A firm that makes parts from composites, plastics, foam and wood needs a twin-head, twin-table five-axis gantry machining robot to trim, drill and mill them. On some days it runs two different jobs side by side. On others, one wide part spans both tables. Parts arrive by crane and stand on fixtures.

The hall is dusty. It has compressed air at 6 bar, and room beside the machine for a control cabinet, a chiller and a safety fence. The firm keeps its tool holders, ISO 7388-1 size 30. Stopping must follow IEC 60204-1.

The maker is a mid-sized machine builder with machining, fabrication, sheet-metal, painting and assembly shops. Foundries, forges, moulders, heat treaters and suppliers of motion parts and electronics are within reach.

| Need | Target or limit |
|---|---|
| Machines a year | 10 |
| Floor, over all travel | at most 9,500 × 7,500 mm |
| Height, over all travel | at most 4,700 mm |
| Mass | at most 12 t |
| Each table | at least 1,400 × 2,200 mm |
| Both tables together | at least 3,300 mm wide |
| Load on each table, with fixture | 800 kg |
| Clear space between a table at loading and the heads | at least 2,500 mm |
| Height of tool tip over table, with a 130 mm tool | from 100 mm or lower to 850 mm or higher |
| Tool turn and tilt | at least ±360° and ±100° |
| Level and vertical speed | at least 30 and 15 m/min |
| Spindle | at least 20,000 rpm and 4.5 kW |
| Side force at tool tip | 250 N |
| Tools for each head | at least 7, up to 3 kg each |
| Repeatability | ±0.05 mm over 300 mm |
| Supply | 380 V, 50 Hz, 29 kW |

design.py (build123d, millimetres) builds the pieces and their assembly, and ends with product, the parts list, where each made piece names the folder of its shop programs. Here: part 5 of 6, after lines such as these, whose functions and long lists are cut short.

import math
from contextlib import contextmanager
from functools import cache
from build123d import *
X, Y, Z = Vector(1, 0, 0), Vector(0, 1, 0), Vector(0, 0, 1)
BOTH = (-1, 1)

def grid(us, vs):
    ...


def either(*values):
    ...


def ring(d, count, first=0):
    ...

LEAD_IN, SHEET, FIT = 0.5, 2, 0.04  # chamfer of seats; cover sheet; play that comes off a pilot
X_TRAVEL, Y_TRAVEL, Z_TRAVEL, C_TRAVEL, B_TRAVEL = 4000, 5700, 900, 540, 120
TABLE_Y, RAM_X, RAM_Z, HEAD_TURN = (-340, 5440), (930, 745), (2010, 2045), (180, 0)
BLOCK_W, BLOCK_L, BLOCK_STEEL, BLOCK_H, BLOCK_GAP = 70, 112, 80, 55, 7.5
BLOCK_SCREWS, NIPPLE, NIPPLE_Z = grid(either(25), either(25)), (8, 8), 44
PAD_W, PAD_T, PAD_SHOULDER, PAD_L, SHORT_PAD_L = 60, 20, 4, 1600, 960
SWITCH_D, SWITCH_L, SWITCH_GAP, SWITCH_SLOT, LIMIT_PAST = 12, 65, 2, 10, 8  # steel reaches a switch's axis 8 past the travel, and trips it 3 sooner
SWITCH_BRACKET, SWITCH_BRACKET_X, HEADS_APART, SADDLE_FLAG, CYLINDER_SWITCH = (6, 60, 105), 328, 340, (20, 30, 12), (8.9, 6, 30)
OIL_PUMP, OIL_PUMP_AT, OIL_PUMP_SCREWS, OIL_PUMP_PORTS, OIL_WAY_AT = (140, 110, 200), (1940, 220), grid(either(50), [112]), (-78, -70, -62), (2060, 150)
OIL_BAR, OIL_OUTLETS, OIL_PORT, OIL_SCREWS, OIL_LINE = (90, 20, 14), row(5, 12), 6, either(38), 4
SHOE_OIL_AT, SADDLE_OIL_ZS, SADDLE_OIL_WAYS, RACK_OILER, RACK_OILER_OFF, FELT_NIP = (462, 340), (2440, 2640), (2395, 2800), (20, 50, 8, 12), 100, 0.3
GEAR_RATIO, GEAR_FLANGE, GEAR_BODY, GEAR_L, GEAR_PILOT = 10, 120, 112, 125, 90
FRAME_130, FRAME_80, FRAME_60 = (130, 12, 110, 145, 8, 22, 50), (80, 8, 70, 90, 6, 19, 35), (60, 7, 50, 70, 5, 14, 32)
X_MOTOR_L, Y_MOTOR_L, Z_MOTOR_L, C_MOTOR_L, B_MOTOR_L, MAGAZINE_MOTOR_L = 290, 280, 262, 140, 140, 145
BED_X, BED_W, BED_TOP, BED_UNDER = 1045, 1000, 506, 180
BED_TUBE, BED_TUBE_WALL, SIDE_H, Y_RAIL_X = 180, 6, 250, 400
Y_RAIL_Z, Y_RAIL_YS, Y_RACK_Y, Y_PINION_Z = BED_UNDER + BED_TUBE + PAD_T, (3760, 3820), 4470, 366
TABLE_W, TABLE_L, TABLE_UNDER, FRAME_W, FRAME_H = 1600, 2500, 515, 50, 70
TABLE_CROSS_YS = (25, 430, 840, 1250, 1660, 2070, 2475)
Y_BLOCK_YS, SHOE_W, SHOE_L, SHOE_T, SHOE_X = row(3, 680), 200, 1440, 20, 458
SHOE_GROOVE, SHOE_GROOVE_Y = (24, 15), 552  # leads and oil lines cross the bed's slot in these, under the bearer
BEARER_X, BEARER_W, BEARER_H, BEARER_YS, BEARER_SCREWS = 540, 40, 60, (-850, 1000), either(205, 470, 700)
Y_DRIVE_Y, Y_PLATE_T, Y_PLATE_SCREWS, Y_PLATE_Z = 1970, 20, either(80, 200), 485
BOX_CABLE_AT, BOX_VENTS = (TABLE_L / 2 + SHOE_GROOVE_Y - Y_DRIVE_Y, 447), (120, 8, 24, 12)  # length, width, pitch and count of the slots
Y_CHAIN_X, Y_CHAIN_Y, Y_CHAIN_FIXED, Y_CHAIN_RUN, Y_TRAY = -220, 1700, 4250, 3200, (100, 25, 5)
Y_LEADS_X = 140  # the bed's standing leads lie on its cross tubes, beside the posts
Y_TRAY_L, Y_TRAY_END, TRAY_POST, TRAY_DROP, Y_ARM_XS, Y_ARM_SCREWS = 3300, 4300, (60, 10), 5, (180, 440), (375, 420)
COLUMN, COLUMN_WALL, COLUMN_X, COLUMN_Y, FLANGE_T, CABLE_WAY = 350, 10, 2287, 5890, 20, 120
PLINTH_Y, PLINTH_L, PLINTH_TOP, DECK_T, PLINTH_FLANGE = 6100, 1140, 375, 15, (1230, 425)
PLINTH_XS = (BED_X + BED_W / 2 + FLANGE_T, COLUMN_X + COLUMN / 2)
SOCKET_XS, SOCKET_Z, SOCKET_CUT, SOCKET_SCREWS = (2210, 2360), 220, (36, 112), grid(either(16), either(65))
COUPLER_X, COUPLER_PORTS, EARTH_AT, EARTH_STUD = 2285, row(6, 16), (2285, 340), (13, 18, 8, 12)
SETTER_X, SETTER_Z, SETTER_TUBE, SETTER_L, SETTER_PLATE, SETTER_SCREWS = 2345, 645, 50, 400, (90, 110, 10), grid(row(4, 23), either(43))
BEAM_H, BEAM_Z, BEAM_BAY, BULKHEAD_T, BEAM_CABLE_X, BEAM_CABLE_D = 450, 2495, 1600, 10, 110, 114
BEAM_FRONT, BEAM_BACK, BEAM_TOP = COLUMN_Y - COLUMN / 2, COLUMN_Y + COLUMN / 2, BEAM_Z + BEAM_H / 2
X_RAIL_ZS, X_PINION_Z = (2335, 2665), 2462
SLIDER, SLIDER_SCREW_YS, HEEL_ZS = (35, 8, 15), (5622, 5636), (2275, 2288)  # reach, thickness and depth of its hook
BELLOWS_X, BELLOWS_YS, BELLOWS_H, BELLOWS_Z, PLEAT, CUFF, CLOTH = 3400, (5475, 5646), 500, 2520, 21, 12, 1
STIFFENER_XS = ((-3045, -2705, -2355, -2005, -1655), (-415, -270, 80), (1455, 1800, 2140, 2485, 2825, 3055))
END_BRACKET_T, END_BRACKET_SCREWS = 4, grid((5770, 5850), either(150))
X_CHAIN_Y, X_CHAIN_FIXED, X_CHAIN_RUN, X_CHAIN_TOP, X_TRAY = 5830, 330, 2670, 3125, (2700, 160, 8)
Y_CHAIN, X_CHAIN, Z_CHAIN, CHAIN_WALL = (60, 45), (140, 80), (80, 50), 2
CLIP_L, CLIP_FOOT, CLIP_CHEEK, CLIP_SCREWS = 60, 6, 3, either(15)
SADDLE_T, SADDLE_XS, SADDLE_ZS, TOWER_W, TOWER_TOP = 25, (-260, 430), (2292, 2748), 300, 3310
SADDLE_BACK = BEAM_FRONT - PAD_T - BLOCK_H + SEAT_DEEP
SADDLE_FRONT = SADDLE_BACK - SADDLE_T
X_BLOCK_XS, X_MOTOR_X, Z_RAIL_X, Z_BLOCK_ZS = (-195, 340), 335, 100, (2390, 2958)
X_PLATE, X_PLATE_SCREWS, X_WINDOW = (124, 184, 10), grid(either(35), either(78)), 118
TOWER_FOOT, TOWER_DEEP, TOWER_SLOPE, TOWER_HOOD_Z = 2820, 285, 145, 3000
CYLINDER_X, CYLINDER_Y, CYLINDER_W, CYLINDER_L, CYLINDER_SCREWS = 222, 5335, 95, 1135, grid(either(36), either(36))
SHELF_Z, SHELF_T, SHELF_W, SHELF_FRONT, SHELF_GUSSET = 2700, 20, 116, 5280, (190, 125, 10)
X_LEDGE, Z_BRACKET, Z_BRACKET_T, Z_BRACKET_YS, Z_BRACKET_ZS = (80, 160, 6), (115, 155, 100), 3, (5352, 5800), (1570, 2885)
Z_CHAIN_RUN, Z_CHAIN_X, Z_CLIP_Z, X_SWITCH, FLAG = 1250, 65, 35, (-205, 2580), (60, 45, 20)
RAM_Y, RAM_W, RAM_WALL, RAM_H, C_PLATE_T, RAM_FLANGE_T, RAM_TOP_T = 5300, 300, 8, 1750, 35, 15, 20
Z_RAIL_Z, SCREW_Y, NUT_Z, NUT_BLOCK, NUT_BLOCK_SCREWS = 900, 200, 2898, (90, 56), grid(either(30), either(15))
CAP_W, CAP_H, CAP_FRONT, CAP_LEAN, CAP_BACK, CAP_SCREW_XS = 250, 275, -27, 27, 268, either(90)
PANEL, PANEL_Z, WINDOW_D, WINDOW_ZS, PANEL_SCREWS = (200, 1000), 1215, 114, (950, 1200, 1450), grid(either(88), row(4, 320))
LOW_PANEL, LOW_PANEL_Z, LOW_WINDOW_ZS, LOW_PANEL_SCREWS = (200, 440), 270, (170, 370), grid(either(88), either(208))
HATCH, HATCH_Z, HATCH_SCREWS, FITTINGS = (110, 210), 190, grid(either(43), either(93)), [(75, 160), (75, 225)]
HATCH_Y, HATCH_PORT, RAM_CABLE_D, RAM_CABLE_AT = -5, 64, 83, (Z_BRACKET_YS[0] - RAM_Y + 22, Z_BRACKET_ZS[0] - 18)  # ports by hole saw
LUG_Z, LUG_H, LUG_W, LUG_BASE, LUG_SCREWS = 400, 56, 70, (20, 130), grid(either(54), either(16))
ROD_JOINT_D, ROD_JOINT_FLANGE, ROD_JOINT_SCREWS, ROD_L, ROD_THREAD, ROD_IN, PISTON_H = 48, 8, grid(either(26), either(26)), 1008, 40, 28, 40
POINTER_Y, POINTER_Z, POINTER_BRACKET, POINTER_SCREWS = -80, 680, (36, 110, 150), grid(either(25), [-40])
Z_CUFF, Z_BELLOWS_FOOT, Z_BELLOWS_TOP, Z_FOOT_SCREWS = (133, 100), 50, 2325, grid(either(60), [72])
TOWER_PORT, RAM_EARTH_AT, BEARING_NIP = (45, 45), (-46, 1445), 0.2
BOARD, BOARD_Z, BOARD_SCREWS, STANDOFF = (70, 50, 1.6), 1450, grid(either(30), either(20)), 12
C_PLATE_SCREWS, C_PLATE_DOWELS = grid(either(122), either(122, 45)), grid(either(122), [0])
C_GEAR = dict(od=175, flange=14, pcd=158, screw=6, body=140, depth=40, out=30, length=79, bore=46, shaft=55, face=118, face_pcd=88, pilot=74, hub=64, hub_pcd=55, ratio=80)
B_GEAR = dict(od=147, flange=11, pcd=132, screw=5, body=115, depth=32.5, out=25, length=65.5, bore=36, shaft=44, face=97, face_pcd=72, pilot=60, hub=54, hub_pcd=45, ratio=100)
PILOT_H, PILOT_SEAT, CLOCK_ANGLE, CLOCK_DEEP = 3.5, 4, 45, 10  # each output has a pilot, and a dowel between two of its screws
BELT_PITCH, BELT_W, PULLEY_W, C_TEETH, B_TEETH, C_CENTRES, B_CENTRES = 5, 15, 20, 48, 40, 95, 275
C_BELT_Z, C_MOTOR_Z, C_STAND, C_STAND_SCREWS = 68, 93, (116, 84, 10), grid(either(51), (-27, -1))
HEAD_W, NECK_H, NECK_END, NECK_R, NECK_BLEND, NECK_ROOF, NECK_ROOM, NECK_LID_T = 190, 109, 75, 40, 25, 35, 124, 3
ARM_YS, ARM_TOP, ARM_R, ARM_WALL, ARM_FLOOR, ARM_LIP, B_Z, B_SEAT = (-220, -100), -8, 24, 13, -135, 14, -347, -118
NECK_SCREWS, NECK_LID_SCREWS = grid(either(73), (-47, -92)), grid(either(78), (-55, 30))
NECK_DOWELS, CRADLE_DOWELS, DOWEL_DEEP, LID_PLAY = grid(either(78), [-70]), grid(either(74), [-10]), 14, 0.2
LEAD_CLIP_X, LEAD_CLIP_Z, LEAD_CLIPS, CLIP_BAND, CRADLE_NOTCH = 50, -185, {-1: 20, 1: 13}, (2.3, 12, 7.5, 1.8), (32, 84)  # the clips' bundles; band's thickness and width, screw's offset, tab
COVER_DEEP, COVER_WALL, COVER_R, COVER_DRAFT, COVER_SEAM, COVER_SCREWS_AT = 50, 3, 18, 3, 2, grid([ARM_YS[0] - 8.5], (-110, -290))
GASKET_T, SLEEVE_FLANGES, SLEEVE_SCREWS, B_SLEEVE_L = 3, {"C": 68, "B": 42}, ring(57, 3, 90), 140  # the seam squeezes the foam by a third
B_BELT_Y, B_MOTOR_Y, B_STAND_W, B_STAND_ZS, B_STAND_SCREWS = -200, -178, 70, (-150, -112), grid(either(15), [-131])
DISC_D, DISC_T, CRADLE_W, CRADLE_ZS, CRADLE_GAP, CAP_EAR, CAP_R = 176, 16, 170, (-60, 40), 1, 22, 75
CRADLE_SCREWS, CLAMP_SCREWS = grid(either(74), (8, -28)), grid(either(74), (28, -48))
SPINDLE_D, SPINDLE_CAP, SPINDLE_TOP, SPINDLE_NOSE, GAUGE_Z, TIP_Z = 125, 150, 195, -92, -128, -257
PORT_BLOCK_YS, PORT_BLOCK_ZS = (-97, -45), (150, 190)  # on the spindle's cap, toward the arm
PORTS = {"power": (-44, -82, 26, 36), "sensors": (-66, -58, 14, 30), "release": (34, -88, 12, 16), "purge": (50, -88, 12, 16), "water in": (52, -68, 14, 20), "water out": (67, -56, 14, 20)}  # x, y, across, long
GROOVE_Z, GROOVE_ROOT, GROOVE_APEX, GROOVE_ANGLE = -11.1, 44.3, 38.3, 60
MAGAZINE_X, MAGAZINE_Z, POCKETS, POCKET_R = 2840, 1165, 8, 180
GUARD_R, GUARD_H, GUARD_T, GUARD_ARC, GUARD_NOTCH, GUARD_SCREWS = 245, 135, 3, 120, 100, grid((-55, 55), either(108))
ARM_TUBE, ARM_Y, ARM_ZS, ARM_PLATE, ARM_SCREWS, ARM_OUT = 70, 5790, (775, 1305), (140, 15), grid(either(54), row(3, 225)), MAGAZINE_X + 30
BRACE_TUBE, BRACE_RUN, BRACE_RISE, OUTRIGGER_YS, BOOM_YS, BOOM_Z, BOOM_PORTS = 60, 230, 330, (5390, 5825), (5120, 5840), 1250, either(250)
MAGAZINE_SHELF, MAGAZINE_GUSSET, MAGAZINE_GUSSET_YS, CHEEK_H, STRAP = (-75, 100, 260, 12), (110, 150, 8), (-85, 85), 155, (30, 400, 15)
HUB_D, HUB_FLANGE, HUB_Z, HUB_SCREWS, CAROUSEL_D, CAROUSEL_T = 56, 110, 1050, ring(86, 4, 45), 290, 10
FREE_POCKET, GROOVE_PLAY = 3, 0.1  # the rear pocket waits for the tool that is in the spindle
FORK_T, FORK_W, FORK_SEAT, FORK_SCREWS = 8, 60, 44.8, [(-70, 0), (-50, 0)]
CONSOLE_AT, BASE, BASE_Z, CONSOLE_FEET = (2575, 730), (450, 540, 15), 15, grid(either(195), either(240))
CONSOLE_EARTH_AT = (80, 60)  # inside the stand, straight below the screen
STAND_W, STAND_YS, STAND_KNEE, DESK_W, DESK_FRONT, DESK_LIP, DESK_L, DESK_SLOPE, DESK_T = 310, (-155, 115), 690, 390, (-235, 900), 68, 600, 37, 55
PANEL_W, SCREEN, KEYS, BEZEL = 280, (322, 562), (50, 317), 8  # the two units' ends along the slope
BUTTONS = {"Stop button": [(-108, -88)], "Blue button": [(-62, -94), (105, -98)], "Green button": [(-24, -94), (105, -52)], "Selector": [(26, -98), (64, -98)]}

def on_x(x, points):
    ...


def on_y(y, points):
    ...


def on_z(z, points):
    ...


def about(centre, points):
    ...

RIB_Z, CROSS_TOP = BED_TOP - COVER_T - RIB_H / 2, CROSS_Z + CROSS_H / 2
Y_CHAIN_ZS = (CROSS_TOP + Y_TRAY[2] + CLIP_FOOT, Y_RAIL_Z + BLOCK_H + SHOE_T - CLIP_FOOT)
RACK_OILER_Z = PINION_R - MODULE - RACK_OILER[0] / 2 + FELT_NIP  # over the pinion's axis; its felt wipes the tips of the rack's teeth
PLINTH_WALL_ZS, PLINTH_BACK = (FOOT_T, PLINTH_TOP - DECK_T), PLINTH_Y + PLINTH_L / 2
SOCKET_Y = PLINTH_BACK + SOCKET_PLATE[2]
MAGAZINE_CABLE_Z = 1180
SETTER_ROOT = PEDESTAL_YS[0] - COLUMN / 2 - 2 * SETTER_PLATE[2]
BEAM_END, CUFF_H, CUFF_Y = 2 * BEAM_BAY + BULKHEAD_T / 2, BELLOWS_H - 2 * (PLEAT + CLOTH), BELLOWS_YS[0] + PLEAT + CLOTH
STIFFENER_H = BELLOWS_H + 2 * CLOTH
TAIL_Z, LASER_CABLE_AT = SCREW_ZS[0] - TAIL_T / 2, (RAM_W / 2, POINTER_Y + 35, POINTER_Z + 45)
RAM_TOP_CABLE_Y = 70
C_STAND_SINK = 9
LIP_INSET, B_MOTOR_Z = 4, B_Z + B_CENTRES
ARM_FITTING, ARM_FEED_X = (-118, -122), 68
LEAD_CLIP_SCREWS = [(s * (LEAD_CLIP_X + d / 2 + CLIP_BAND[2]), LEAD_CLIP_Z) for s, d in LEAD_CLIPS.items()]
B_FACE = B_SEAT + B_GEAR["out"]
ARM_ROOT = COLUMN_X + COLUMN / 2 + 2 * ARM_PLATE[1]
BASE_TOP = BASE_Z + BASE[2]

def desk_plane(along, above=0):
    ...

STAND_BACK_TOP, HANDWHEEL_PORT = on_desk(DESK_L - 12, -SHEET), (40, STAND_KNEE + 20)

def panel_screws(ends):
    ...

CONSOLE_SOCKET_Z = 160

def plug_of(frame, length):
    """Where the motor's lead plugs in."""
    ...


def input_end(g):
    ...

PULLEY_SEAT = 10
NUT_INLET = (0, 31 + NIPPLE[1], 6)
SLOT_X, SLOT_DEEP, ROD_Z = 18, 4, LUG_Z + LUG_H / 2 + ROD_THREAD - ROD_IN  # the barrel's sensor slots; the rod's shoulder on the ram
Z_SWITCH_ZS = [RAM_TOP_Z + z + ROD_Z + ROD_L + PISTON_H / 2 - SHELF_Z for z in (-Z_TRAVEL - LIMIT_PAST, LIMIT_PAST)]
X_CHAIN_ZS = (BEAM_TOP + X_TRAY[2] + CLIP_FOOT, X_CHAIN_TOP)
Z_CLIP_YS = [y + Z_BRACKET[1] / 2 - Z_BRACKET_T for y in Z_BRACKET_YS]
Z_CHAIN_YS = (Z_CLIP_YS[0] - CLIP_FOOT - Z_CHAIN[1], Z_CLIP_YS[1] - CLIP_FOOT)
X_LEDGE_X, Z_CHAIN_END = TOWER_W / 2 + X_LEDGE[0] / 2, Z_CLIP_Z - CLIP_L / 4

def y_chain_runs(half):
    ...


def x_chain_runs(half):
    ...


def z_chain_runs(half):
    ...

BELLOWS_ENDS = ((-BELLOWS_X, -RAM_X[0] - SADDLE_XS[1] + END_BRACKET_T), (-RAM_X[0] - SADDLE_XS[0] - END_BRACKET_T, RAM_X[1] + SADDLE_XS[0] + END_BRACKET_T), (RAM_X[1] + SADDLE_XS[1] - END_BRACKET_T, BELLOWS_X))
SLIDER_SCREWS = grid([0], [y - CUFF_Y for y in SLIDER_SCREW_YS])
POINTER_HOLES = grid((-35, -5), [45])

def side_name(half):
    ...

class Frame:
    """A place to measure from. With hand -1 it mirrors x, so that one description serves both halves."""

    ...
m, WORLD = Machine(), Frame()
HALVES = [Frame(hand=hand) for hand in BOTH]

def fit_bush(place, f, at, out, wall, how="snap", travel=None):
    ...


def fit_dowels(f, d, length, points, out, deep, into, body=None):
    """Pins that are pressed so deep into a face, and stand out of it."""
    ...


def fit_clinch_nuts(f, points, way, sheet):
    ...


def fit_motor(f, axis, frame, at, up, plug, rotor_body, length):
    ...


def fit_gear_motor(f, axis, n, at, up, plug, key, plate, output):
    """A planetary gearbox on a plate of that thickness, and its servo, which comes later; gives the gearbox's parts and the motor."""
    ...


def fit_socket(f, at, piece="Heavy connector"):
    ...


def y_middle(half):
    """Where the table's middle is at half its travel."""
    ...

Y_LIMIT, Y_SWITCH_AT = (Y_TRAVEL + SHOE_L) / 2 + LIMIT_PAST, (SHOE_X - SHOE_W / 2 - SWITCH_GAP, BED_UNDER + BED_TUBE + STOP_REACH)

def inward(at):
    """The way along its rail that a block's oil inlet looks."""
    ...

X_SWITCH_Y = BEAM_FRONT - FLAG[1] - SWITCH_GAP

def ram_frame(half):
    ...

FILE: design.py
def dress_ram(half, shaft, frames):
    """Balance cylinder, bellows, covers and pointer."""
    n, saddle, f = half + 1, f"saddle {half + 1}", ram_frame(half)
    same, w, m.body = Frame(f.place), RAM_W / 2, f"ram {n}"
    rod_y = CYLINDER_Y - RAM_Y
    m.put("Rod lug", f.at(w, rod_y, LUG_Z, "y"), -Y, 300)
    m.screws(f, 8, 30, on_x(w + LUG_BASE[0], about((rod_y, LUG_Z), LUG_SCREWS)), X)
    m.catch_up()
    foot = m.put("Z bellows foot", same.at(0, w, 0), [Y * 10, Z * -150])
    m.screws(same, 6, 12, on_y(w + 3, Z_FOOT_SCREWS), Y, "Button")
    cloth = m.put(f"{side_name(half)} Z bellows", same.at(0, w, Z_BELLOWS_FOOT), [Y * 40, Z * -300], body=saddle)
    m.join(cloth, frames + foot, "glue")
    m.slings.append([cloth[0], saddle, m.body])
    barrel = f.moved(CYLINDER_X, rod_y, SHELF_Z - RAM_Z[half])
    rod = f.moved(CYLINDER_X, rod_y, 0)
    with m.aside(f"balance {n}", travel=450):
        cylinder = m.step([m.add("Balance cylinder", barrel.at(0, 0, 0), saddle), m.add("Cylinder rod", rod.at(0, 0, ROD_Z))])
        m.put("Rod nut", rod.at(0, 0, LUG_Z + LUG_H / 2), -Z, 50)
        m.join(m.put("Cylinder switch", [barrel.at(s * SLOT_X, CYLINDER_W / 2 - SLOT_DEEP, z) for s, z in zip(BOTH, Z_SWITCH_ZS)], Y, 20, body=saddle), cylinder[:1], "clamp")
    m.screws(barrel, 10, 35, on_z(-SHELF_T, CYLINDER_SCREWS), -Z, body=saddle)
    m.put("Rod joint", rod.at(0, 0, LUG_Z - LUG_H / 2), -Z, 70)
    m.screws(rod, 6, 20, on_z(LUG_Z - LUG_H / 2 - ROD_JOINT_FLANGE, ROD_JOINT_SCREWS), -Z)

    with m.aside(f"cap {n}", travel=320):
        hood = m.put("Cap hood", same.at(0, 0, RAM_H))
        sides = [m.put("Cap side", same.at(s * (CAP_W - SHEET) / 2, 0, RAM_H), s * X, weld=hood)[0] for s in BOTH]
        m.put("Cap back", same.at(0, CAP_BACK, RAM_H), Y, weld=sides)
    m.screws(same, 5, 12, on_z(RAM_H + SHEET, grid(CAP_SCREW_XS, [CAP_FRONT - 16])), Z, "Button")
    m.screws(same, 5, 12, on_y(CAP_BACK + SHEET, grid(CAP_SCREW_XS, [RAM_H - RAM_TOP_T / 2])), Y, "Button")
    m.put("Ram panel", same.at(0, -w, PANEL_Z), -Y)
    m.screws(same, 4, 10, on_y(-w - 4, about((0, PANEL_Z), PANEL_SCREWS)), -Y, "Button")
    m.put("Low ram panel", same.at(0, -w, LOW_PANEL_Z), -Y)
    m.screws(same, 4, 10, on_y(-w - SHEET, about((0, LOW_PANEL_Z), LOW_PANEL_SCREWS)), -Y, "Button")
    m.put("Ram hatch", same.at(w, HATCH_Y, HATCH_Z), X, 40)
    m.screws(same, 4, 10, on_x(w + SHEET, about((HATCH_Y, HATCH_Z), HATCH_SCREWS)), X, "Button")
    m.put("Air fitting", [same.aim(p, X) for p in on_x(w, FITTINGS)], X, 20)
    fit_bush("Laser", same, LASER_CABLE_AT, X, shaft)
    pointer = same.moved(w, POINTER_Y, POINTER_Z)
    m.put("Pointer bracket", pointer.at(0, 0, 0), X, 40)
    m.screws(pointer, 6, 12, on_x(3, POINTER_SCREWS), X, "Button")
    m.put("Line laser", pointer.at(0, 0, 0), -Y)
    m.screws(pointer, 4, 10, on_x(POINTER_BRACKET[0], POINTER_HOLES), X, "Button")


def fit_wave_gear(axis, g, f, output, input_body, lengths):
    """A strain wave reducer at f, whose z looks to the output; gives its three parts."""
    parts = m.step([m.add(f"{axis} reducer", f.place), m.add(f"{axis} reducer output", f.place, output), m.add(f"{axis} reducer input", f.place, input_body)], f.way(Z), 80)
    m.screws(f, g["screw"], lengths, on_z(g["flange"], ring(g["pcd"], 12)), Z)
    return parts


def fit_hollow_pulley(axis, g, f, body):
    end = Frame(f.aim((0, 0, input_end(g)), -Z, X))
    pulley = m.put(f"{axis} hollow pulley", end.place, end.way(Z), 60, body=body)
    m.screws(end, 4, 16, on_z(PULLEY_SEAT, ring(g["hub_pcd"], 6)), Z, body=body)
    return pulley


def belt_drive(name, g, on, gear, motor_at, way, parts, pulleys, band):
    m.joint(f"{name} input", "hinge", on, gear.point((0, 0, 0)), way)
    m.joint(f"{name} rotor", "hinge", on, motor_at, way)
    m.geared(f"{name} input", name, -g["ratio"], [parts[2], parts[1]])
    m.couples.append({"follows": f"{name} rotor", "drive": f"{name} input", "between": pulleys, "belt": band[0]})


def head_frame(half):
    return Frame(ram_frame(half).moved(0, 0, -C_GEAR["out"]).place * Rot(0, 0, HEAD_TURN[half]))


def fit_head(half):
    n, f = half + 1, head_frame(half)
    ram, head, cradle, tool = (f"{body} {n}" for body in ("ram", "head", "spindle", "tool"))
    r, m.body = Frame(ram_frame(half).place), ram
    gear, stand = Frame(r.aim((0, 0, 0), -Z, -Y)), r.moved(0, -C_CENTRES, C_MOTOR_Z)
    with m.aside(f"C drive {n}", -Z):
        m.put("C plate", r.at(0, 0, 0))
        parts = fit_wave_gear("C", C_GEAR, gear, head, f"C{n} input", 25)
        pulley = fit_hollow_pulley("C", C_GEAR, gear, f"C{n} input")
        band = m.put("C belt", r.aim((0, 0, C_BELT_Z), Z, -Y), travel=40)
        with m.aside(f"C motor {n}", travel=100):
            m.put("C motor stand", stand.at(0, 0, 0))
            motor = fit_motor(stand, "C", FRAME_80, (0, 0, 0), Z, Y, f"C{n} rotor", 16)
            small = m.put("C motor pulley", r.aim((0, -C_CENTRES, C_BELT_Z), Z, -Y), -Z, 60, body=f"C{n} rotor")
        m.screws_on_washers(r, 6, 40, on_z(C_STAND_SINK, about((0, -C_CENTRES), C_STAND_SCREWS)), -Z)
    m.screws(r, 10, 35, on_z(11, C_PLATE_SCREWS), -Z, travel=100)
    m.joins.append([small[0], motor[1], "clamp"])
    m.joint(f"C{n}", "hinge", ram, f.point((0, 0, 0)), Z, either(C_TRAVEL), head)
    belt_drive(f"C{n}", C_GEAR, ram, gear, stand.point((0, 0, 0)), Z, parts, small + pulley, band)
    m.drive(f"C{n}", motor, 134, 400, 240)

    m.body = head
    fit_dowels(f, 6, 20, on_z(0, ring(C_GEAR["face_pcd"], 1, CLOCK_ANGLE)), -Z, CLOCK_DEEP - 1, parts[1:2])
    with m.aside(f"neck {n}", -Z):
        neck = m.put("Head neck", f.at(0, 0, 0))
        fit_dowels(f, 8, 24, on_y(ARM_YS[1], NECK_DOWELS), -Y, DOWEL_DEEP - 1, neck)
    m.screws(f, 6, 45, on_z(-NECK_ROOF, ring(C_GEAR["face_pcd"], 12)), -Z)
    m.put("C sleeve", f.at(0, 0, -NECK_ROOF), -Z, 240)
    m.screws(f, 4, 10, on_z(-NECK_ROOF - 3, SLEEVE_SCREWS), -Z, "Button")
    b, front = f.moved(0, 0, B_Z), f.way(Y)
    gear, disc = Frame(b.aim((0, B_SEAT, 0), Y, Z)), Frame(b.aim((0, B_FACE, 0), Y, X))
    with m.aside(f"head arm {n}", -front):
        arm = m.put("Head arm", f.at(0, 0, 0))
        m.put("Air fitting", f.aim((ARM_FEED_X, ARM_FLOOR, ARM_FITTING[1]), -Y), -front, 120)
        for (s, d), (x, z) in zip(LEAD_CLIPS.items(), LEAD_CLIP_SCREWS):
            m.put(f"Lead clip {d}", f.aim((x, ARM_FLOOR, z), s * Z, s * X), -front, 120)
        m.screws(f, 5, 12, on_y(ARM_FLOOR - CLIP_BAND[3], LEAD_CLIP_SCREWS), -Y, "Button", travel=120)
        parts = fit_wave_gear("B", B_GEAR, gear, cradle, f"B{n} input", 25)
        fit_dowels(disc, 5, 16, on_z(0, ring(B_GEAR["face_pcd"], 1, -CLOCK_ANGLE)), Z, CLOCK_DEEP - 1, parts[1:2], cradle)
        with m.aside(f"disc {n}", front):
            plate = m.put("Spindle disc", disc.place, body=cradle)
            fit_dowels(b, 8, 24, on_y(B_FACE + DISC_T, CRADLE_DOWELS), Y, DOWEL_DEEP - 1, plate, cradle)
        m.screws(disc, 5, 20, on_z(DISC_T - 6, ring(B_GEAR["face_pcd"], 12)), Z, body=cradle)
        m.put("B sleeve", disc.aim((0, 0, DISC_T - 3), -Z), front, 160, body=cradle)
        m.put("Spindle cradle", b.at(0, 0, 0), front, body=cradle)
        m.screws(b, 8, 55, on_y(-CRADLE_GAP / 2 - 35.5, CRADLE_SCREWS), Y, body=cradle)
    m.screws(f, 8, 50, on_y(ARM_FLOOR, NECK_SCREWS), -Y)
    with m.aside(f"B motor {n}", -front, 220):
        m.put("B motor stand", f.at(0, 0, 0))
        motor = fit_motor(f, "B", FRAME_60, (0, B_MOTOR_Y, B_MOTOR_Z), Y, X, f"B{n} rotor", 14)
        small = m.put("B motor pulley", f.aim((0, B_BELT_Y, B_MOTOR_Z), Y, Z), -front, 40, body=f"B{n} rotor")
    m.screws_on_washers(f, 6, 65, on_y(B_MOTOR_Y - 8, B_STAND_SCREWS), -Y)
    band = m.put("B belt", b.aim((0, B_BELT_Y, 0), Y, Z), -front, 60)
    pulley = fit_hollow_pulley("B", B_GEAR, gear, f"B{n} input")
    m.joins.append([small[0], motor[1], "clamp"])
    m.joint(f"B{n}", "hinge", head, b.point((0, 0, 0)), front, either(B_TRAVEL), cradle)
    belt_drive(f"B{n}", B_GEAR, head, gear, f.point((0, B_MOTOR_Y, B_MOTOR_Z)), front, parts, small + pulley, band)
    m.drive(f"B{n}", motor, 83, 248, 240, True)
    m.put("Neck lid", f.at(0, 0, -NECK_H), -Z, 40)
    m.screws(f, 4, 10, on_z(-NECK_H - NECK_LID_T, NECK_LID_SCREWS), -Z, "Button")
    m.join(m.put("Head gasket", f.at(0, 0, 0), -front, 30), arm, "glue")
    m.put("Head cover", f.at(0, 0, 0), -front, 60)
    for s in BOTH:
        m.screws(f, 4, 12, on_x(s * (HEAD_W / 2 - 0.15), COVER_SCREWS_AT), s * X, "Button")
    m.put("Air fitting", f.aim((HEAD_W / 2, *ARM_FITTING), X), f.way(X), 20)

    m.body = cradle
    spindle = m.step([m.add("Spindle", b.at(0, 0, 0)), m.add("Spindle shaft", b.at(0, 0, 0), tool)], front, 200)
    clamp = m.put("Spindle clamp", b.at(0, 0, 0), front)
    m.screws(b, 8, 35, on_y(CRADLE_GAP / 2 + CAP_EAR - 2, CLAMP_SCREWS), Y)
    with m.aside(f"tool {n}", -Z, 100):
        chuck = m.put("Collet chuck", b.at(0, 0, GAUGE_Z), body=tool)
        cutter = m.put("Router cutter", b.at(0, 0, GAUGE_Z - 32), -Z, 50, body=tool)
    m.joins += [[clamp[0], spindle[0], "clamp"], [chuck[0], spindle[1], "clamp"], [chuck[0], cutter[0], "clamp"]]  # the drawbar holds the chuck, and the collet the cutter
    m.joint(f"S{n}", "hinge", cradle, b.point((0, 0, 0)), Z, moves=tool)
    m.drive(f"S{n}", spindle, 4.4, 6, 144000)
    m.tools.insert(half, {"on": cutter[0], "at": list(b.point((0, 0, TIP_Z))), "payload_kg": 3})
    m.body = "frame"


def fit_magazine(half):
    """For a change the head turns its arm toward the machine's middle, and X pushes the tool into the inner fork."""
    n, f = half + 1, HALVES[half]
    c, z, carousel = f.moved(MAGAZINE_X, RAM_Y, 0), ARM_ZS[1] - ARM_TUBE / 2, f"carousel {n}"
    boom_x, boom_y, t = ARM_OUT + 1.5 * ARM_TUBE, sum(BOOM_YS) / 2, MAGAZINE_SHELF[3]
    with m.aside(f"magazine arm {n}", f.way(X)):
        flange = m.put("Magazine flange", f.at(ARM_ROOT - ARM_PLATE[1] / 2, ARM_Y, sum(ARM_ZS) / 2))
        post = m.put("Magazine post", f.at(ARM_ROOT + ARM_TUBE / 2, ARM_Y, (sum(ARM_ZS) - ARM_TUBE) / 2), f.way(X), weld=flange)
        arm = m.put("Magazine arm", f.at((ARM_ROOT + ARM_OUT) / 2, ARM_Y, z), weld=flange + post)
        slant = Vector(BRACE_RUN, 0, BRACE_RISE).normalized()
        m.put("Magazine brace", f.aim((ARM_ROOT + ARM_TUBE, ARM_Y, z - ARM_TUBE / 2 - BRACE_RISE), Vector(-slant.Z, 0, slant.X), slant), -Y, weld=post + arm)
        outrigger = m.put("Magazine outrigger", f.at(ARM_OUT + ARM_TUBE / 2, sum(OUTRIGGER_YS) / 2, z), weld=arm)
        boom = m.put("Magazine boom", f.at(boom_x, boom_y, BOOM_Z, "y"), f.way(X), weld=outrigger)
        for y, s in zip(BOOM_YS, BOTH):
            m.put("Boom cap", f.at(boom_x, y + s * SHEET / 2, BOOM_Z), s * Y, weld=boom)
        m.put("Boom strap", f.at(ARM_OUT + ARM_TUBE - STRAP[0] / 2 - 8, OUTRIGGER_YS[1] - STRAP[1] / 2, ARM_ZS[1] + STRAP[2] / 2), weld=outrigger)
        cheek = m.put("Magazine cheek", c.at(MAGAZINE_SHELF[1] - t / 2, 0, MAGAZINE_Z), weld=boom)
        shelf = m.put("Magazine shelf", c.at(0, 0, MAGAZINE_Z, "y"), -Z, weld=cheek)
        m.put("Magazine gusset", [c.aim((MAGAZINE_SHELF[1] - t, y, MAGAZINE_Z), Z, -X) for y in MAGAZINE_GUSSET_YS], travel=200, weld=cheek + shelf)
    m.screws(f, 10, 25, on_x(ARM_ROOT, about((ARM_Y, sum(ARM_ZS) / 2), ARM_SCREWS)), X)
    parts, motor = fit_gear_motor(c, "Magazine", n, (0, 0, MAGAZINE_Z), Z, Y, X, t, carousel)
    m.catch_up()
    under = MAGAZINE_Z - t
    with m.aside(f"guard {n}", -Z):
        lid = m.put("Guard lid", c.at(0, 0, under, "y"))
        m.put("Guard band", [c.place * Pos(0, 0, under - GUARD_T) * Rot(0, 0, s * 90 - GUARD_ARC / 2) for s in BOTH], -Z, weld=lid)
    m.screws(c, 6, 12, on_z(under - GUARD_T, GUARD_SCREWS), -Z, "Button")
    m.body, low = carousel, HUB_Z - CAROUSEL_T
    with m.aside(carousel, -Z):
        m.put("Carousel hub", c.at(0, 0, HUB_Z, "y"))
        m.put("Carousel disc", c.at(0, 0, HUB_Z), -Z)
        m.screws(c, 6, 20, on_z(low, HUB_SCREWS), -Z)
        pockets = [Frame(c.place * Rot(0, 0, 360 * k / POCKETS) * Pos(POCKET_R, 0, low)) for k in range(POCKETS)]
        forks = m.put("Tool fork", [p.place for p in pockets], -Z)
        m.screws(WORLD, 5, 16, [p.point(q) for p in pockets for q in on_z(-FORK_T, FORK_SCREWS)], -Z)
        for k, (p, fork) in enumerate(zip(pockets, forks)):
            if k != FREE_POCKET:
                m.joins.append([m.put("Saw arbor", p.at(0, 0, -FORK_T / 2 - GROOVE_PLAY - GROOVE_Z), p.way(X), 100)[0], fork, "snap"])
    m.screws(c, 10, 75, [(0, 0, low)], -Z)
    m.joint(f"M{n}", "hinge", "frame", c.point((0, 0, HUB_Z)), Z, moves=carousel)
    m.geared(f"Magazine{n} rotor", f"M{n}", GEAR_RATIO, [parts[2], parts[1]])
    m.drive(f"M{n}", motor, 51, 130, 120)
    m.body = "frame"


def fit_chains(half, clips):
    n, f, side = half + 1, HALVES[half], side_name(half)
    saddle, x = f"saddle {n}", RAM_X[half] - RAM_W / 2 - Z_CHAIN_X
    links = m.put(f"{side} X chain", f.aim((X_CHAIN_FIXED - CLIP_L / 2 + x_chain_runs(half)[0], X_CHAIN_Y, sum(X_CHAIN_ZS) / 2), Z, -X), f.way(X), 200, body=saddle)
    m.joins += [[clip, links[0], "clamp"] for clip in clips]
    m.slings.append([links[0], "frame", saddle])
    clips = []
    for y, z, body in zip(Z_CLIP_YS, (RAM_Z[half] + Z_BRACKET_ZS[0], Z_BRACKET_ZS[1]), (f"ram {n}", saddle)):
        clips += m.put("Z chain clip", f.aim((x, y, z + Z_CLIP_Z), -Y, Z), travel=60, body=body)
        m.screws(f, 5, 8, on_y(y + Z_BRACKET_T, grid([x + u for u in CLIP_SCREWS], [z + Z_CLIP_Z])), Y, "Button", body)
    links = m.put(f"{side} Z chain", f.aim((x, sum(Z_CHAIN_YS) / 2, Z_BRACKET_ZS[1] + Z_CHAIN_END + z_chain_runs(half)[0]), -Y, -Z), travel=200, body=saddle)
    m.joins += [[clip, links[0], "clamp"] for clip in clips]
    m.slings.append([links[0], saddle, f"ram {n}"])


def fit_bellows(frames):
    ends = []
    for f in HALVES:
        ends += m.put("Bellows bracket", f.at(BEAM_END, COLUMN_Y, BELLOWS_Z, "z"), f.way(X), 300)
        m.screws(f, 8, 16, on_x(BEAM_END + END_BRACKET_T, about((0, BELLOWS_Z), END_BRACKET_SCREWS)), X)
    for run, (name, body, other) in enumerate((("Left", "saddle 1", "frame"), ("Middle", "saddle 1", "saddle 2"), ("Right", "saddle 2", "frame"))):
        with m.aside(f"{name.lower()} bellows", -Y, 200):
            cloth = m.put(f"{name} bellows", WORLD.at(BELLOWS_ENDS[run][0], CUFF_Y, BELLOWS_Z), body=body)
            m.join(m.put("Bellows stiffener", [WORLD.at(x, CUFF_Y, BELLOWS_Z) for x in STIFFENER_XS[run]], -Y, 200, body=body), cloth, "glue")
        tops = [WORLD.moved(x, CUFF_Y, BELLOWS_Z + STIFFENER_H / 2) for x in STIFFENER_XS[run]]
        m.put("Bellows slider", [top.place for top in tops], travel=30, body=body)
        m.screws(WORLD, 4, 20, [top.point(p) for top in tops for p in on_z(SLIDER[1], SLIDER_SCREWS)], Z, body=body)
        m.join(cloth, frames + ends, "glue")
        m.slings.append([cloth[0], other, body])


def fit_console():
    f = WORLD.moved(*CONSOLE_AT, 0)
    base = m.put("Console base", f.at(0, 0, BASE_Z))
    sides = m.put("Console side", [f.at(x, 0, 0) for x in either((STAND_W - SHEET) / 2)], weld=base)
    m.put("Console front", f.at(0, 0, 0), -Y, weld=base + sides)
    units = {piece: (Frame(f.place * desk_plane(sum(ends) / 2).location), panel_screws(ends)) for piece, ends in (("Screen unit", SCREEN), ("Key unit", KEYS))}
    with m.aside("console back", Y):
        back = m.put("Console back", f.at(0, 0, 0), weld=base + sides)
        fit_clinch_nuts(f, on_y(STAND_YS[1] - SHEET, about((0, CONSOLE_SOCKET_Z), SOCKET_SCREWS)), -Y, back)
    with m.aside("console desk", travel=150):
        desk = m.put("Console desk", f.at(0, 0, 0), weld=sides)
        for unit, screws in units.values():
            fit_clinch_nuts(unit, on_z(-SHEET, screws), -Z, desk)
    for s in BOTH:
        m.put("Desk cheek", f.at(s * (DESK_W - SHEET) / 2, 0, 0), s * X, weld=desk)
    m.put("Console foot", [f.aim(p, -Z) for p in on_z(BASE_Z, CONSOLE_FEET)], -Z, 20)
    for s in BOTH:
        fit_bush("Console", f, (s * STAND_W / 2, *HANDWHEEL_PORT), s * X, sides)
    m.put("Earth stud", f.aim((*CONSOLE_EARTH_AT, BASE_TOP), Z), Z, 20)
    fit_socket(f, (0, STAND_YS[1], CONSOLE_SOCKET_Z))
    for piece, (unit, screws) in units.items():
        m.put(piece, unit.place, unit.way(Z), 60)
        m.screws(unit, 4, 12, on_z(BEZEL, screws), Z, "Button")
    for piece, places in BUTTONS.items():
        m.put(piece, [unit.at(x, y, BEZEL) for x, y in places], unit.way(Z), 40)

def lay_cables(half):
    """Each lead runs from the plinth's connectors to its motor or sensor; the trunk keeps two rows side by side."""
    n, f, head = half + 1, HALVES[half], head_frame(half)
    saddle, ram = f.moved(RAM_X[half], 0, 0), ram_frame(half)
    same, bodies = Frame(ram.place), {name: f"{name} {n}" for name in ("saddle", "ram", "head", "spindle", "table")}

    def spot(body, frame, p, way):
        return [bodies.get(body, body), [round(v, 1) for v in frame.point(p)], [round(v, 3) for v in frame.way(Vector(way).normalized())]]

    def lay(d, *points, finish="black rubber"):
        m.cables.append({"d": d, "finish": finish, "through": list(points)})

    def coupler(port):
        return spot("frame", f, (COUPLER_X, SOCKET_Y - 22, SOCKET_Z + COUPLER_PORTS[port]), -Y)

    def trunk(u, v, until, start=None):
        """u across the chains, v toward the outside of their bends."""
        loop_x, r = X_CHAIN_FIXED - CLIP_L / 2 + x_chain_runs(half)[0], (X_CHAIN_ZS[1] - X_CHAIN_ZS[0] - X_CHAIN[1]) / 2 + v
        mid, y = sum(X_CHAIN_ZS) / 2, X_CHAIN_Y + u
        loop_z, q = Z_BRACKET_ZS[1] + Z_CHAIN_END + z_chain_runs(half)[0], (Z_CHAIN_YS[1] - Z_CHAIN_YS[0] - Z_CHAIN[1]) / 2 + v
        x, middle = -RAM_W / 2 - Z_CHAIN_X + u, sum(Z_CHAIN_YS) / 2
        points = [start or spot("frame", f, (SOCKET_XS[0] + v, SOCKET_Y - 22, SOCKET_Z + u), -Y), spot("frame", f, (COLUMN_X + v, COLUMN_Y + u, PLINTH_TOP - 30), Z),
                  spot("frame", f, (COLUMN_X + v, COLUMN_Y + u, BEAM_Z - BEAM_H / 2 + 20), Z), spot("frame", f, (COLUMN_X - 250, COLUMN_Y + u, BEAM_Z + v), -X),
                  spot("frame", f, (BEAM_CABLE_X + 200, COLUMN_Y + u, BEAM_Z + v), -X), spot("frame", f, (BEAM_CABLE_X + v, COLUMN_Y + u, BEAM_TOP - 15), Z),
                  spot("frame", f, (X_CHAIN_FIXED - CLIP_L / 2, y, mid - r), X), spot("saddle", f, (loop_x, y, mid - r), X), spot("saddle", f, (loop_x + r, y, mid), Z),
                  spot("saddle", f, (loop_x, y, mid + r), -X), spot("saddle", saddle, (TOWER_W / 2 - 15, y, mid + r), -X)]
        if until == "saddle":
            return points
        return points + [spot("saddle", saddle, (v, middle + q, Z_BRACKET_ZS[1] + 90), -Z), spot("saddle", saddle, (-TOWER_W / 2 + 25, middle + q, Z_BRACKET_ZS[1] - 26 + u * 0.6), -X),
                         spot("saddle", saddle, (x, middle + q, Z_BRACKET_ZS[1] + 30), Z), spot("saddle", saddle, (x, middle + q, loop_z), Z), spot("saddle", saddle, (x, middle, loop_z + q), -Y),
                         spot("saddle", saddle, (x, middle - q, loop_z), -Z), spot("ram", ram, (x, middle - q - RAM_Y, Z_BRACKET_ZS[0] + 30), -Z),
                         spot("ram", ram, (-RAM_W / 2 + 25, middle - q - RAM_Y, Z_BRACKET_ZS[0] - 24 + u * 0.6), X)]

    def down_the_ram(a, b):
        return [spot("ram", ram, (3 * a, 30 + 3 * b, 1350), -Z), spot("ram", ram, (a, b, 400), -Z)]

    def through_c(a, b):
        return [spot("ram", ram, (a, b, 95), -Z), spot("head", ram, (a, b, -C_GEAR["out"] - NECK_ROOF + 5), -Z)]

    def to_spindle(port, s, lift, held, a, b):
        """Past the B motor to a clip in the arm; from there it twists freely, back through the B reducer and up the cradle's notch to its port."""
        (x, y, _, long), (u, v) = PORTS[port], held
        clip = (s * LEAD_CLIP_X + u, ARM_FLOOR - CLIP_BAND[0] - LEAD_CLIPS[s] / 2 + v, LEAD_CLIP_Z)
        fan = lambda share, r, z: (share * x, -math.sqrt(r ** 2 - (share * x) ** 2), B_Z + z)
        return [spot("head", head, (s * 50, -85, B_MOTOR_Z + lift), -Y), spot("head", head, (s * 50, clip[1] - 8, -125), -Z), spot("head", head, clip, -Z),
                spot("head", head, (s * 60, -215 + lift / 3, B_Z + 70), (0, -0.7, -1)), spot("head", head, (s * 28 + a / 2, -250, B_Z + 18 + b), (-s, 0, -0.7)),
                spot("head", head, (a, B_FACE + DISC_T - 3 - B_SLEEVE_L, B_Z + b), Y), spot("spindle", head, (a, B_FACE + DISC_T - 4, B_Z + b), Y),
                spot("spindle", head, fan(0.45, 72, 30), (x / 120, 0, 1)), spot("spindle", head, fan(0.9, 79, 82), (x / 250, 0, 1)), spot("spindle", head, (x, y, B_Z + PORT_BLOCK_ZS[0] - long), Z)]

    def terminal(x, z):
        return spot("ram", same, (x, RAM_W / 2 - RAM_WALL - STANDOFF - 8, BOARD_Z + z), -Z)

    def to_head(a, b):
        return down_the_ram(a, b) + through_c(a, b)

    lay(12, *trunk(0, 7, "ram"), *to_head(0, 10), *to_spindle("power", -1, 0, (-4, 0), -7, 0), finish="orange rubber")  # spindle power
    for port, s in enumerate(BOTH):  # water in and out
        lay(8, *trunk(11 * s, 7, "ram", coupler(port)), *to_head(11 * s, 5), *to_spindle(("water in", "water out")[port], -1, -12 * s, (4, 4 * s), 1, -8.5 * s), finish="blue plastic")
    for name, port, u, place, lift, s in (("release", 2, 20, (10, -4), 22, 1), ("purge", 3, 28, (4, -11), 12, -1)):  # air for the tool release and for the nose's purge
        lay(6, *trunk(u, 7, "ram", coupler(port)), *to_head(*place), *to_spindle(name, 1, lift, (1.5, 3 * s), 9, 4 * s), finish="clear")
    blast = to_head(-4, -13)
    lay(6, *trunk(-30, 7, "ram", coupler(4)), *blast, spot("head", head, (40, -30, -101), -Y), spot("head", head, (50, ARM_FLOOR, -102), -Y), spot("head", head, (ARM_FEED_X, ARM_FLOOR - 55, -110), -Z),
        spot("head", head, (ARM_FEED_X, ARM_FLOOR - 22, ARM_FITTING[1]), Y), finish="clear")  # blast air to the head's outlet
    for y, z in FITTINGS:  # and through push-in tees, which are not drawn, to the ram's two outlets
        lay(6, blast[0], spot("ram", same, (70, y + (z - 190) / 4, z + 120), -Z), spot("ram", same, (RAM_W / 2 - 6, y, z), X), finish="clear")
    plug = plug_of(FRAME_60, B_MOTOR_L)
    lay(8, *trunk(-21, 7, "ram"), *to_head(-9, -5), spot("head", head, (plug[0], B_MOTOR_Y + plug[2] + 7, B_MOTOR_Z), -Y), finish="orange rubber")  # B servo
    lay(5, terminal(10, -25), *to_head(1, -2), *to_spindle("sensors", 1, -22, (-3.8, 0), 3, 0), finish="grey rubber")  # tool clamp and spindle heat
    earth = spot("frame", f, (EARTH_AT[0], PLINTH_BACK - EARTH_STUD[3], EARTH_AT[1]), -Y)
    lay(7, spot("frame", f, (SOCKET_XS[0], SOCKET_Y - 22, SOCKET_Z + 48), -Y), [*earth[:2], list(Y)], finish="#9acd32 plastic")  # earth, from the socket to the frame
    lay(5, *trunk(24, -7, "ram", earth), spot("ram", same, (RAM_EARTH_AT[0], RAM_W / 2 - RAM_WALL - EARTH_STUD[1], RAM_EARTH_AT[1]), Y), finish="#9acd32 plastic")  # and on to the ram
    plug = plug_of(FRAME_80, C_MOTOR_L)
    lay(9, *trunk(-14, -7, "ram"), *down_the_ram(-20, -20)[:1], spot("ram", same, (30, -C_CENTRES + plug[0], 330), -Z), spot("ram", same, (0, -C_CENTRES + plug[0], C_MOTOR_Z + plug[2] + 9), -Z), finish="orange rubber")  # C servo
    plug = plug_of(FRAME_130, Z_MOTOR_L)
    lay(12, *trunk(0, -7, "ram"), spot("ram", ram, (0, RAM_TOP_CABLE_Y, RAM_H - 40), Z), spot("ram", ram, (0, SCREW_Y - plug[0] + 12, RAM_H + plug[2] - 14), Z), finish="orange rubber")  # Z servo
    lay(7, *trunk(14, -7, "ram"), terminal(0, 25), finish="grey rubber")  # 24 V and signals
    laser = LASER_CABLE_AT
    lay(4, terminal(-15, -25), spot("ram", same, (70, laser[1], laser[2] + 120), -Z), spot("ram", same, (laser[0] - 12, *laser[1:]), X), spot("ram", same, (laser[0] + 3, *laser[1:]), X), spot("ram", same, (laser[0] + 18, POINTER_Y + 10, laser[2]), -Y), finish="grey rubber")

    port = lambda k, up=0: spot("saddle", saddle, (TOWER_W / 2 - 20, SADDLE_BACK + TOWER_PORT[0] + k, TOWER_FOOT + TOWER_PORT[1] + up), X)
    inside = lambda k: spot("saddle", saddle, (40, SADDLE_BACK + 100 + k, TOWER_FOOT + 150), -Z)
    plug = plug_of(FRAME_130, X_MOTOR_L)
    lay(12, *trunk(42, 0, "saddle"), inside(7), port(7), spot("saddle", saddle, (X_MOTOR_X - 30, SADDLE_FRONT, SADDLE_ZS[1] + 60), (0.3, -1, -0.5)),
        spot("saddle", saddle, (X_MOTOR_X, SADDLE_FRONT - 70, X_PINION_Z + 150), (0, -0.5, -1)), spot("saddle", saddle, (X_MOTOR_X, SADDLE_FRONT - X_PLATE[2] - GEAR_L - plug[2] + 14, X_PINION_Z + plug[0] - 12), -Y), finish="grey rubber")  # X servo
    lay(12, *trunk(-42, 0, "saddle", coupler(5)), inside(-7), port(-7), spot("saddle", saddle, (CYLINDER_X, SADDLE_FRONT - 20, TOWER_FOOT), (0, -1, -0.4)), spot("saddle", saddle, (CYLINDER_X, CYLINDER_Y + CYLINDER_W / 2, SHELF_Z + 25), -Y), finish="grey plastic")  # balance air
    lay(4, *trunk(32, -10, "saddle"), spot("saddle", saddle, (-40, SADDLE_BACK + 45, TOWER_FOOT + 120), -Z), spot("saddle", saddle, (-TOWER_W / 2 + 15, SADDLE_BACK + TOWER_PORT[0], TOWER_FOOT + TOWER_PORT[1]), -X),
        spot("saddle", saddle, (X_SWITCH[0], SADDLE_FRONT - 20, SADDLE_ZS[1] + 40), (0, -1, -1)), spot("saddle", saddle, (X_SWITCH[0], SADDLE_FRONT - 70, X_SWITCH[1] + 60), -Z), spot("saddle", saddle, (X_SWITCH[0], X_SWITCH_Y - SWITCH_L, X_SWITCH[1]), Y), finish="grey rubber")  # X limit
    for s, z, place in zip(BOTH, Z_SWITCH_ZS, ((-24, -7), (-28, -15))):  # Z limits
        x, y = CYLINDER_X + s * SLOT_X, CYLINDER_Y + CYLINDER_W / 2 + 1
        lay(4, *trunk(*place, "saddle"), inside(0), port(0, 10 * s), spot("saddle", saddle, (TOWER_W / 2 + 15, SADDLE_BACK + TOWER_PORT[0], TOWER_FOOT + TOWER_PORT[1] + 10 * s), X), spot("saddle", saddle, (x, SADDLE_FRONT - 20, TOWER_FOOT + 50), -Y),
            spot("saddle", saddle, (x, y + 4, TOWER_FOOT + 50 + 40 * s), s * Z), spot("saddle", saddle, (x, y, SHELF_Z + z - s * CYLINDER_SWITCH[2] / 2), s * Z), finish="grey rubber")

    socket = lambda z: spot("frame", f, (SOCKET_XS[1], SOCKET_Y - 22, SOCKET_Z + z), -Y)
    bed, table = f.moved(BED_X, 0, 0), f.moved(BED_X, TABLE_Y[half], 0)
    loop_y, r, mid = Y_CHAIN_FIXED + CLIP_L / 2 - y_chain_runs(half)[0], (Y_CHAIN_ZS[1] - Y_CHAIN_ZS[0] - Y_CHAIN[1]) / 2, sum(Y_CHAIN_ZS) / 2
    plug, face, way_y = plug_of(FRAME_130, Y_MOTOR_L), BEARER_X + BEARER_W / 2 + Y_PLATE_T, Y_DRIVE_Y + BOX_CABLE_AT[0]
    to_bed = lambda k: [spot("frame", f, (PLINTH_XS[0], PLINTH_Y + k, 110), -X), spot("frame", bed, (BED_W / 2 - BED_TUBE, PLINTH_Y + k, 110), -X)]
    past_rib = lambda k: spot("frame", f, (COLUMN_X - COLUMN / 2, PLINTH_Y + 100 + k, 150), -X)

    def y_chain(u):
        """Over the cross tubes, and through the chain to its moving end."""
        x = Y_CHAIN_X + u
        return [spot("frame", bed, (u - Y_LEADS_X, y, CROSS_TOP + 8), -Y) for y in (PLINTH_Y - 300, Y_TRAY_END + 300)] + [
            spot("frame", bed, (x, Y_TRAY_END + 20, mid - r), -Y), spot("frame", bed, (x, loop_y, mid - r), -Y), spot("frame", bed, (x, loop_y - r, mid), Z),
            spot("frame", bed, (x, loop_y, mid + r), Y), spot("table", table, (x, Y_CHAIN_Y + CLIP_L / 2, mid + r), Y)]

    lay(14, socket(-30), past_rib(0), *to_bed(0), *y_chain(0), spot("table", table, (SHOE_W / 2 - SHOE_X, way_y - 3.5, BOX_CABLE_AT[1]), -X), spot("table", table, (-face - 5, way_y - 3.5, BOX_CABLE_AT[1]), -X),
        spot("table", table, (-face - 90, Y_DRIVE_Y, BOX_CABLE_AT[1] + 10), (-0.3, 1, 0)), spot("table", table, (-face - GEAR_L - 60, Y_DRIVE_Y + plug[0] + 8, Y_PINION_Z + 45), (-1, 0, -0.8)),
        spot("table", table, (-face - GEAR_L - plug[2] + 14, Y_DRIVE_Y + plug[0] - 12, Y_PINION_Z), -X), finish="orange rubber")  # Y servo
    for s in BOTH:  # Y limits
        y = y_middle(half) + s * Y_LIMIT
        lay(4, socket(5 * s - 45), past_rib(15 * s), *to_bed(20 * s), spot("frame", bed, (Y_LEADS_X, PLINTH_Y + 300 * s, CROSS_TOP + 3), s * Y),
            spot("frame", bed, (Y_LEADS_X, y - 100 * s, CROSS_TOP + 3), s * Y), spot("frame", bed, (Y_SWITCH_AT[0] - SWITCH_L, y, Y_SWITCH_AT[1]), X), finish="grey rubber")
    plug = plug_of(FRAME_130, MAGAZINE_MOTOR_L)
    lay(9, socket(0), spot("frame", f, (COLUMN_X + 42, COLUMN_Y, PLINTH_TOP - 30), Z), spot("frame", f, (COLUMN_X + 42, COLUMN_Y, 950), Z), spot("frame", f, (COLUMN_X + COLUMN / 2 - 20, COLUMN_Y, MAGAZINE_CABLE_Z), X),
        spot("frame", f, (COLUMN_X + COLUMN / 2 + 30, COLUMN_Y, MAGAZINE_CABLE_Z), X), spot("frame", f, (MAGAZINE_X - 60, ARM_Y + 70, ARM_ZS[1] - 10), (1, -0.3, 1)), spot("frame", f, (MAGAZINE_X, ARM_Y - 80, ARM_ZS[1] + 20), -Y),
        spot("frame", f, (MAGAZINE_X, RAM_Y + plug[0], MAGAZINE_Z + GEAR_L + plug[2]), -Y), finish="grey rubber")  # magazine servo
    lay(5, socket(30), spot("frame", f, (SETTER_X, COLUMN_Y + 20, PLINTH_TOP), Z), spot("frame", f, (SETTER_X, SETTER_ROOT + 60, SETTER_Z), -Y), spot("frame", f, (SETTER_X, RAM_Y + 60, SETTER_Z), -Y),
        spot("frame", f, (SETTER_X, RAM_Y, SETTER_Z + SETTER_TUBE / 2), Z), finish="grey rubber")  # tool setter

    def from_pump(k):
        """Out of the pump's side, and in through the plinth's wall."""
        (x, z), at = OIL_WAY_AT, ring(8, 3)[k]
        return [spot("frame", f, (OIL_PUMP_AT[0] + OIL_PUMP[0] / 2, PLINTH_BACK + 50, OIL_PUMP_AT[1] + OIL_PUMP_PORTS[k]), X),
                *[spot("frame", f, (x + at[0], PLINTH_BACK + y, z + at[1]), -Y) for y in (5, -20)]]

    def oil(*points):
        lay(OIL_LINE, *points, finish="clear")

    behind_rib = lambda k: spot("frame", f, (COLUMN_X - COLUMN / 2, PLINTH_Y + 220 + k, 150), X)
    lay(5, *from_pump(0), behind_rib(10), [*socket(45)[:2], list(Y)], finish="grey rubber")  # the pump's motor and switches
    on_saddle, wide, high = lambda p, way: spot("saddle", saddle, p, way), OIL_BAR[1] / 2, OIL_BAR[2] / 2
    front = lambda s, k, way=1: on_saddle((s * wide, SADDLE_FRONT - high, SADDLE_OIL_ZS[1] + OIL_OUTLETS[k]), way * s * X)
    back = lambda s, k, way=1: on_saddle((OIL_OUTLETS[k], SADDLE_BACK + high, SADDLE_OIL_ZS[0] + s * wide), way * s * Z)
    through = lambda z, s: [on_saddle((0, y, z), s * Y) for y in (SADDLE_FRONT, SADDLE_BACK)[::s]]
    oil(*from_pump(1), *trunk(-32, -10, "saddle", behind_rib(0)), inside(0), *through(SADDLE_OIL_WAYS[1], -1), on_saddle((-30, SADDLE_FRONT - 15, SADDLE_OIL_ZS[1] + 60), -Z), front(-1, 4, -1))
    oil(front(1, 0), on_saddle((30, SADDLE_FRONT - 15, SADDLE_OIL_ZS[1] - 60), -Z), on_saddle((0, SADDLE_FRONT - 15, SADDLE_OIL_WAYS[0] + 20), -Z), *through(SADDLE_OIL_WAYS[0], 1), back(-1, 2, -1))
    inlet, lane = BLOCK_L / 2 + NIPPLE[1], NUT_BLOCK[0] / 2 + 5
    oil(front(1, 4), on_saddle((lane, SADDLE_FRONT - 15, NUT_Z - 120), Z), on_saddle((lane, SADDLE_FRONT - 15, NUT_Z - 5), Z), on_saddle((25, SADDLE_FRONT - 25, NUT_Z + 12), -X),
        on_saddle((0, RAM_Y + SCREW_Y + NUT_INLET[1], NUT_Z + NUT_INLET[2]), -Y))  # ball nut
    for s, (z, up) in grid(BOTH, list(zip(Z_BLOCK_ZS, (1, -1)))):  # Z blocks
        y = RAM_Y + RAM_W / 2 + PAD_T + NIPPLE_Z
        oil(front(s, 2 - up), on_saddle((s * lane, SADDLE_FRONT - 50, SADDLE_OIL_ZS[1] - up * 60), (0, -1, -up)), on_saddle((s * lane, y + 5, z + up * (inlet + 70)), (0, -0.3, -up)),
            on_saddle((s * (Z_RAIL_X - 25), y, z + up * (inlet + 35)), (s, 0, -0.5 * up)), on_saddle((s * Z_RAIL_X, y, z + up * inlet), -up * Z))
    for x, (z, up) in grid(X_BLOCK_XS, list(zip(X_RAIL_ZS, BOTH))):  # X blocks
        s, y = inward(x), BEAM_FRONT - PAD_T - NIPPLE_Z
        oil(back(up, 2 - 2 * s), on_saddle((-s * 35, y - 2, SADDLE_OIL_ZS[0] + up * 35), (-0.3 * s, 0, up)), on_saddle((x + s * (inlet + 40), y - 2, z - up * 20), (-s, 0, up)), on_saddle((x + s * inlet, y, z), -s * X))
    oil(back(1, 3), on_saddle((50, SADDLE_BACK + 5, X_PINION_Z + RACK_OILER_Z), X), on_saddle((X_MOTOR_X - RACK_OILER_OFF - RACK_OILER[0] / 2, SADDLE_BACK + 5, X_PINION_Z + RACK_OILER_Z), X))  # X rack

    top, (bar_x, bar_y), middle = Y_RAIL_Z + BLOCK_H + SHOE_T, SHOE_OIL_AT, table.moved(0, TABLE_L / 2, 0)
    on_shoe = lambda s, x, y, z, way: spot("table", middle, (s * x, y, z), (s * way[0], way[1], way[2]))
    outlet = lambda s, side, k, way=1: on_shoe(s, bar_x + side * wide, OIL_OUTLETS[k] - s * bar_y, top + high, (way * side, 0, 0))
    rim, lane, edge = bar_x + 24, bar_x - 24, SHOE_X + SHOE_W / 2
    oil(*from_pump(2), *to_bed(-35), *y_chain(15), on_shoe(-1, -Y_CHAIN_X + 80, SHOE_GROOVE_Y - 25, top + high, (1, 0, 0)), on_shoe(-1, rim, bar_y + 130, top + high, (0, -1, 0)),
        on_shoe(-1, rim, bar_y + 20, top + high, (0, -1, 0)), outlet(-1, 1, 2, -1))
    across = [[on_shoe(s, bar_x, 30 - SHOE_GROOVE_Y, top + 4, (0, s, 0)), on_shoe(s, rim - 4, -SHOE_GROOVE_Y, top + 1, (-s, 0, s / 2)), on_shoe(s, rim + 30, -SHOE_GROOVE_Y, top - 8, (-s, 0, 0)), on_shoe(s, edge + 5, -SHOE_GROOVE_Y, top - 8, (-s, 0, 0)),
               on_shoe(s, edge + 25, 50 - SHOE_GROOVE_Y, top + 35, (0, -s, -s)), on_shoe(s, BEARER_X, TABLE_CROSS_YS[2] - (TABLE_L + FRAME_W) / 2 - 3, TABLE_UNDER + 10, (s, 0, 0))] for s in BOTH]
    oil(outlet(-1, 1, 0), on_shoe(-1, rim, bar_y - 50, top + high, (0, -1, 0)), *across[0], *across[1][::-1], on_shoe(1, rim, -bar_y - 50, top + high, (0, 1, 0)), outlet(1, 1, 0, -1))  # over the cover to the outer shoe
    oil(outlet(-1, 1, 4), on_shoe(-1, rim - 4, bar_y + 50, top + 4, (0, 1, 0)), on_shoe(-1, bar_x, SHOE_GROOVE_Y - 22, top + 4, (0, 1, 0)), on_shoe(-1, rim - 4, SHOE_GROOVE_Y + 8, top + 1, (1, 0, -0.5)),
        on_shoe(-1, rim + 30, SHOE_GROOVE_Y + 8, top - 8, (1, 0, 0)),
        on_shoe(-1, face + 10, SHOE_GROOVE_Y + 8, top - 8, (1, 0, 0)), on_shoe(-1, face + 45, SHOE_GROOVE_Y + 35, top - 40, (0, 1, -1)),
        *[on_shoe(-1, x, Y_DRIVE_Y - RACK_OILER_OFF - TABLE_L / 2, Y_PINION_Z + RACK_OILER_Z, (-1, 0, 0)) for x in (face + 5, face - Y_PLATE_T + RACK_OILER[3])])  # Y rack
    for s, (k, y) in grid(BOTH, list(enumerate(Y_BLOCK_YS))):  # Y blocks, round the shoe's inner edge
        end, at = y + inward(y) * inlet, y + inward(y) * (inlet + 40)
        way = 1 if at > -s * bar_y else -1
        oil(outlet(s, -1, 2 * k), on_shoe(s, lane, way * 50 - s * bar_y, top + 9, (0, way, 0)), on_shoe(s, lane, at - way * 30, top + 9, (0, way, 0)), on_shoe(s, Y_RAIL_X - 25, at, top + 7, (-1, 0, 0)),
            on_shoe(s, edge - SHOE_W - 14, at, top - 12, (0, 0, -1)), on_shoe(s, Y_RAIL_X - 30, at, Y_RAIL_Z + NIPPLE_Z, (1, 0, 0)), on_shoe(s, Y_RAIL_X, end, Y_RAIL_Z + NIPPLE_Z, (0, -inward(y), 0)))


def lay_console_cables():
    f, socket, keys = WORLD.moved(*CONSOLE_AT, 0), Vector(0, STAND_YS[1] - 22, CONSOLE_SOCKET_Z), desk_plane(sum(KEYS) / 2)

    def lay(d, *points, finish="grey rubber"):
        m.cables.append({"d": d, "finish": finish, "through": [["frame", list(f.point(p)), list(way)] for p, way in points]})

    def from_socket(x):
        return (socket + X * x, -Y), (Vector(x, -20, 400), Z), (Vector(x, -20, STAND_KNEE), Z)

    def under(x, y, deep):
        return keys.from_local_coords((x, y, -deep))

    lay(4, (socket - Z * 25, -Y), (Vector(*CONSOLE_EARTH_AT, BASE_TOP + EARTH_STUD[1]), -Z), finish="#9acd32 plastic")  # earth
    for x, d, ends in ((-10, 9, SCREEN), (10, 7, KEYS)):  # data and 24 V
        lay(d, *from_socket(x), (desk_plane(sum(ends) / 2, -20).origin + X * x, Z))
    for piece, places in BUTTONS.items():
        for x, y in places:
            if piece == "Stop button":  # its two channels go straight to the safety relay
                lay(6, *from_socket(0), (under(x, y, 60), keys.z_dir), (under(x, y, 25 - BEZEL), keys.z_dir))
            else:  # 24 V from the key panel, and the way back to its input
                for u in (x - 4, x + 4):
                    lay(2, (under(u, y + 70, 20), -keys.z_dir), (under(u, y + 35, 45), -keys.y_dir), (under(u, y, 25 - BEZEL), keys.z_dir))
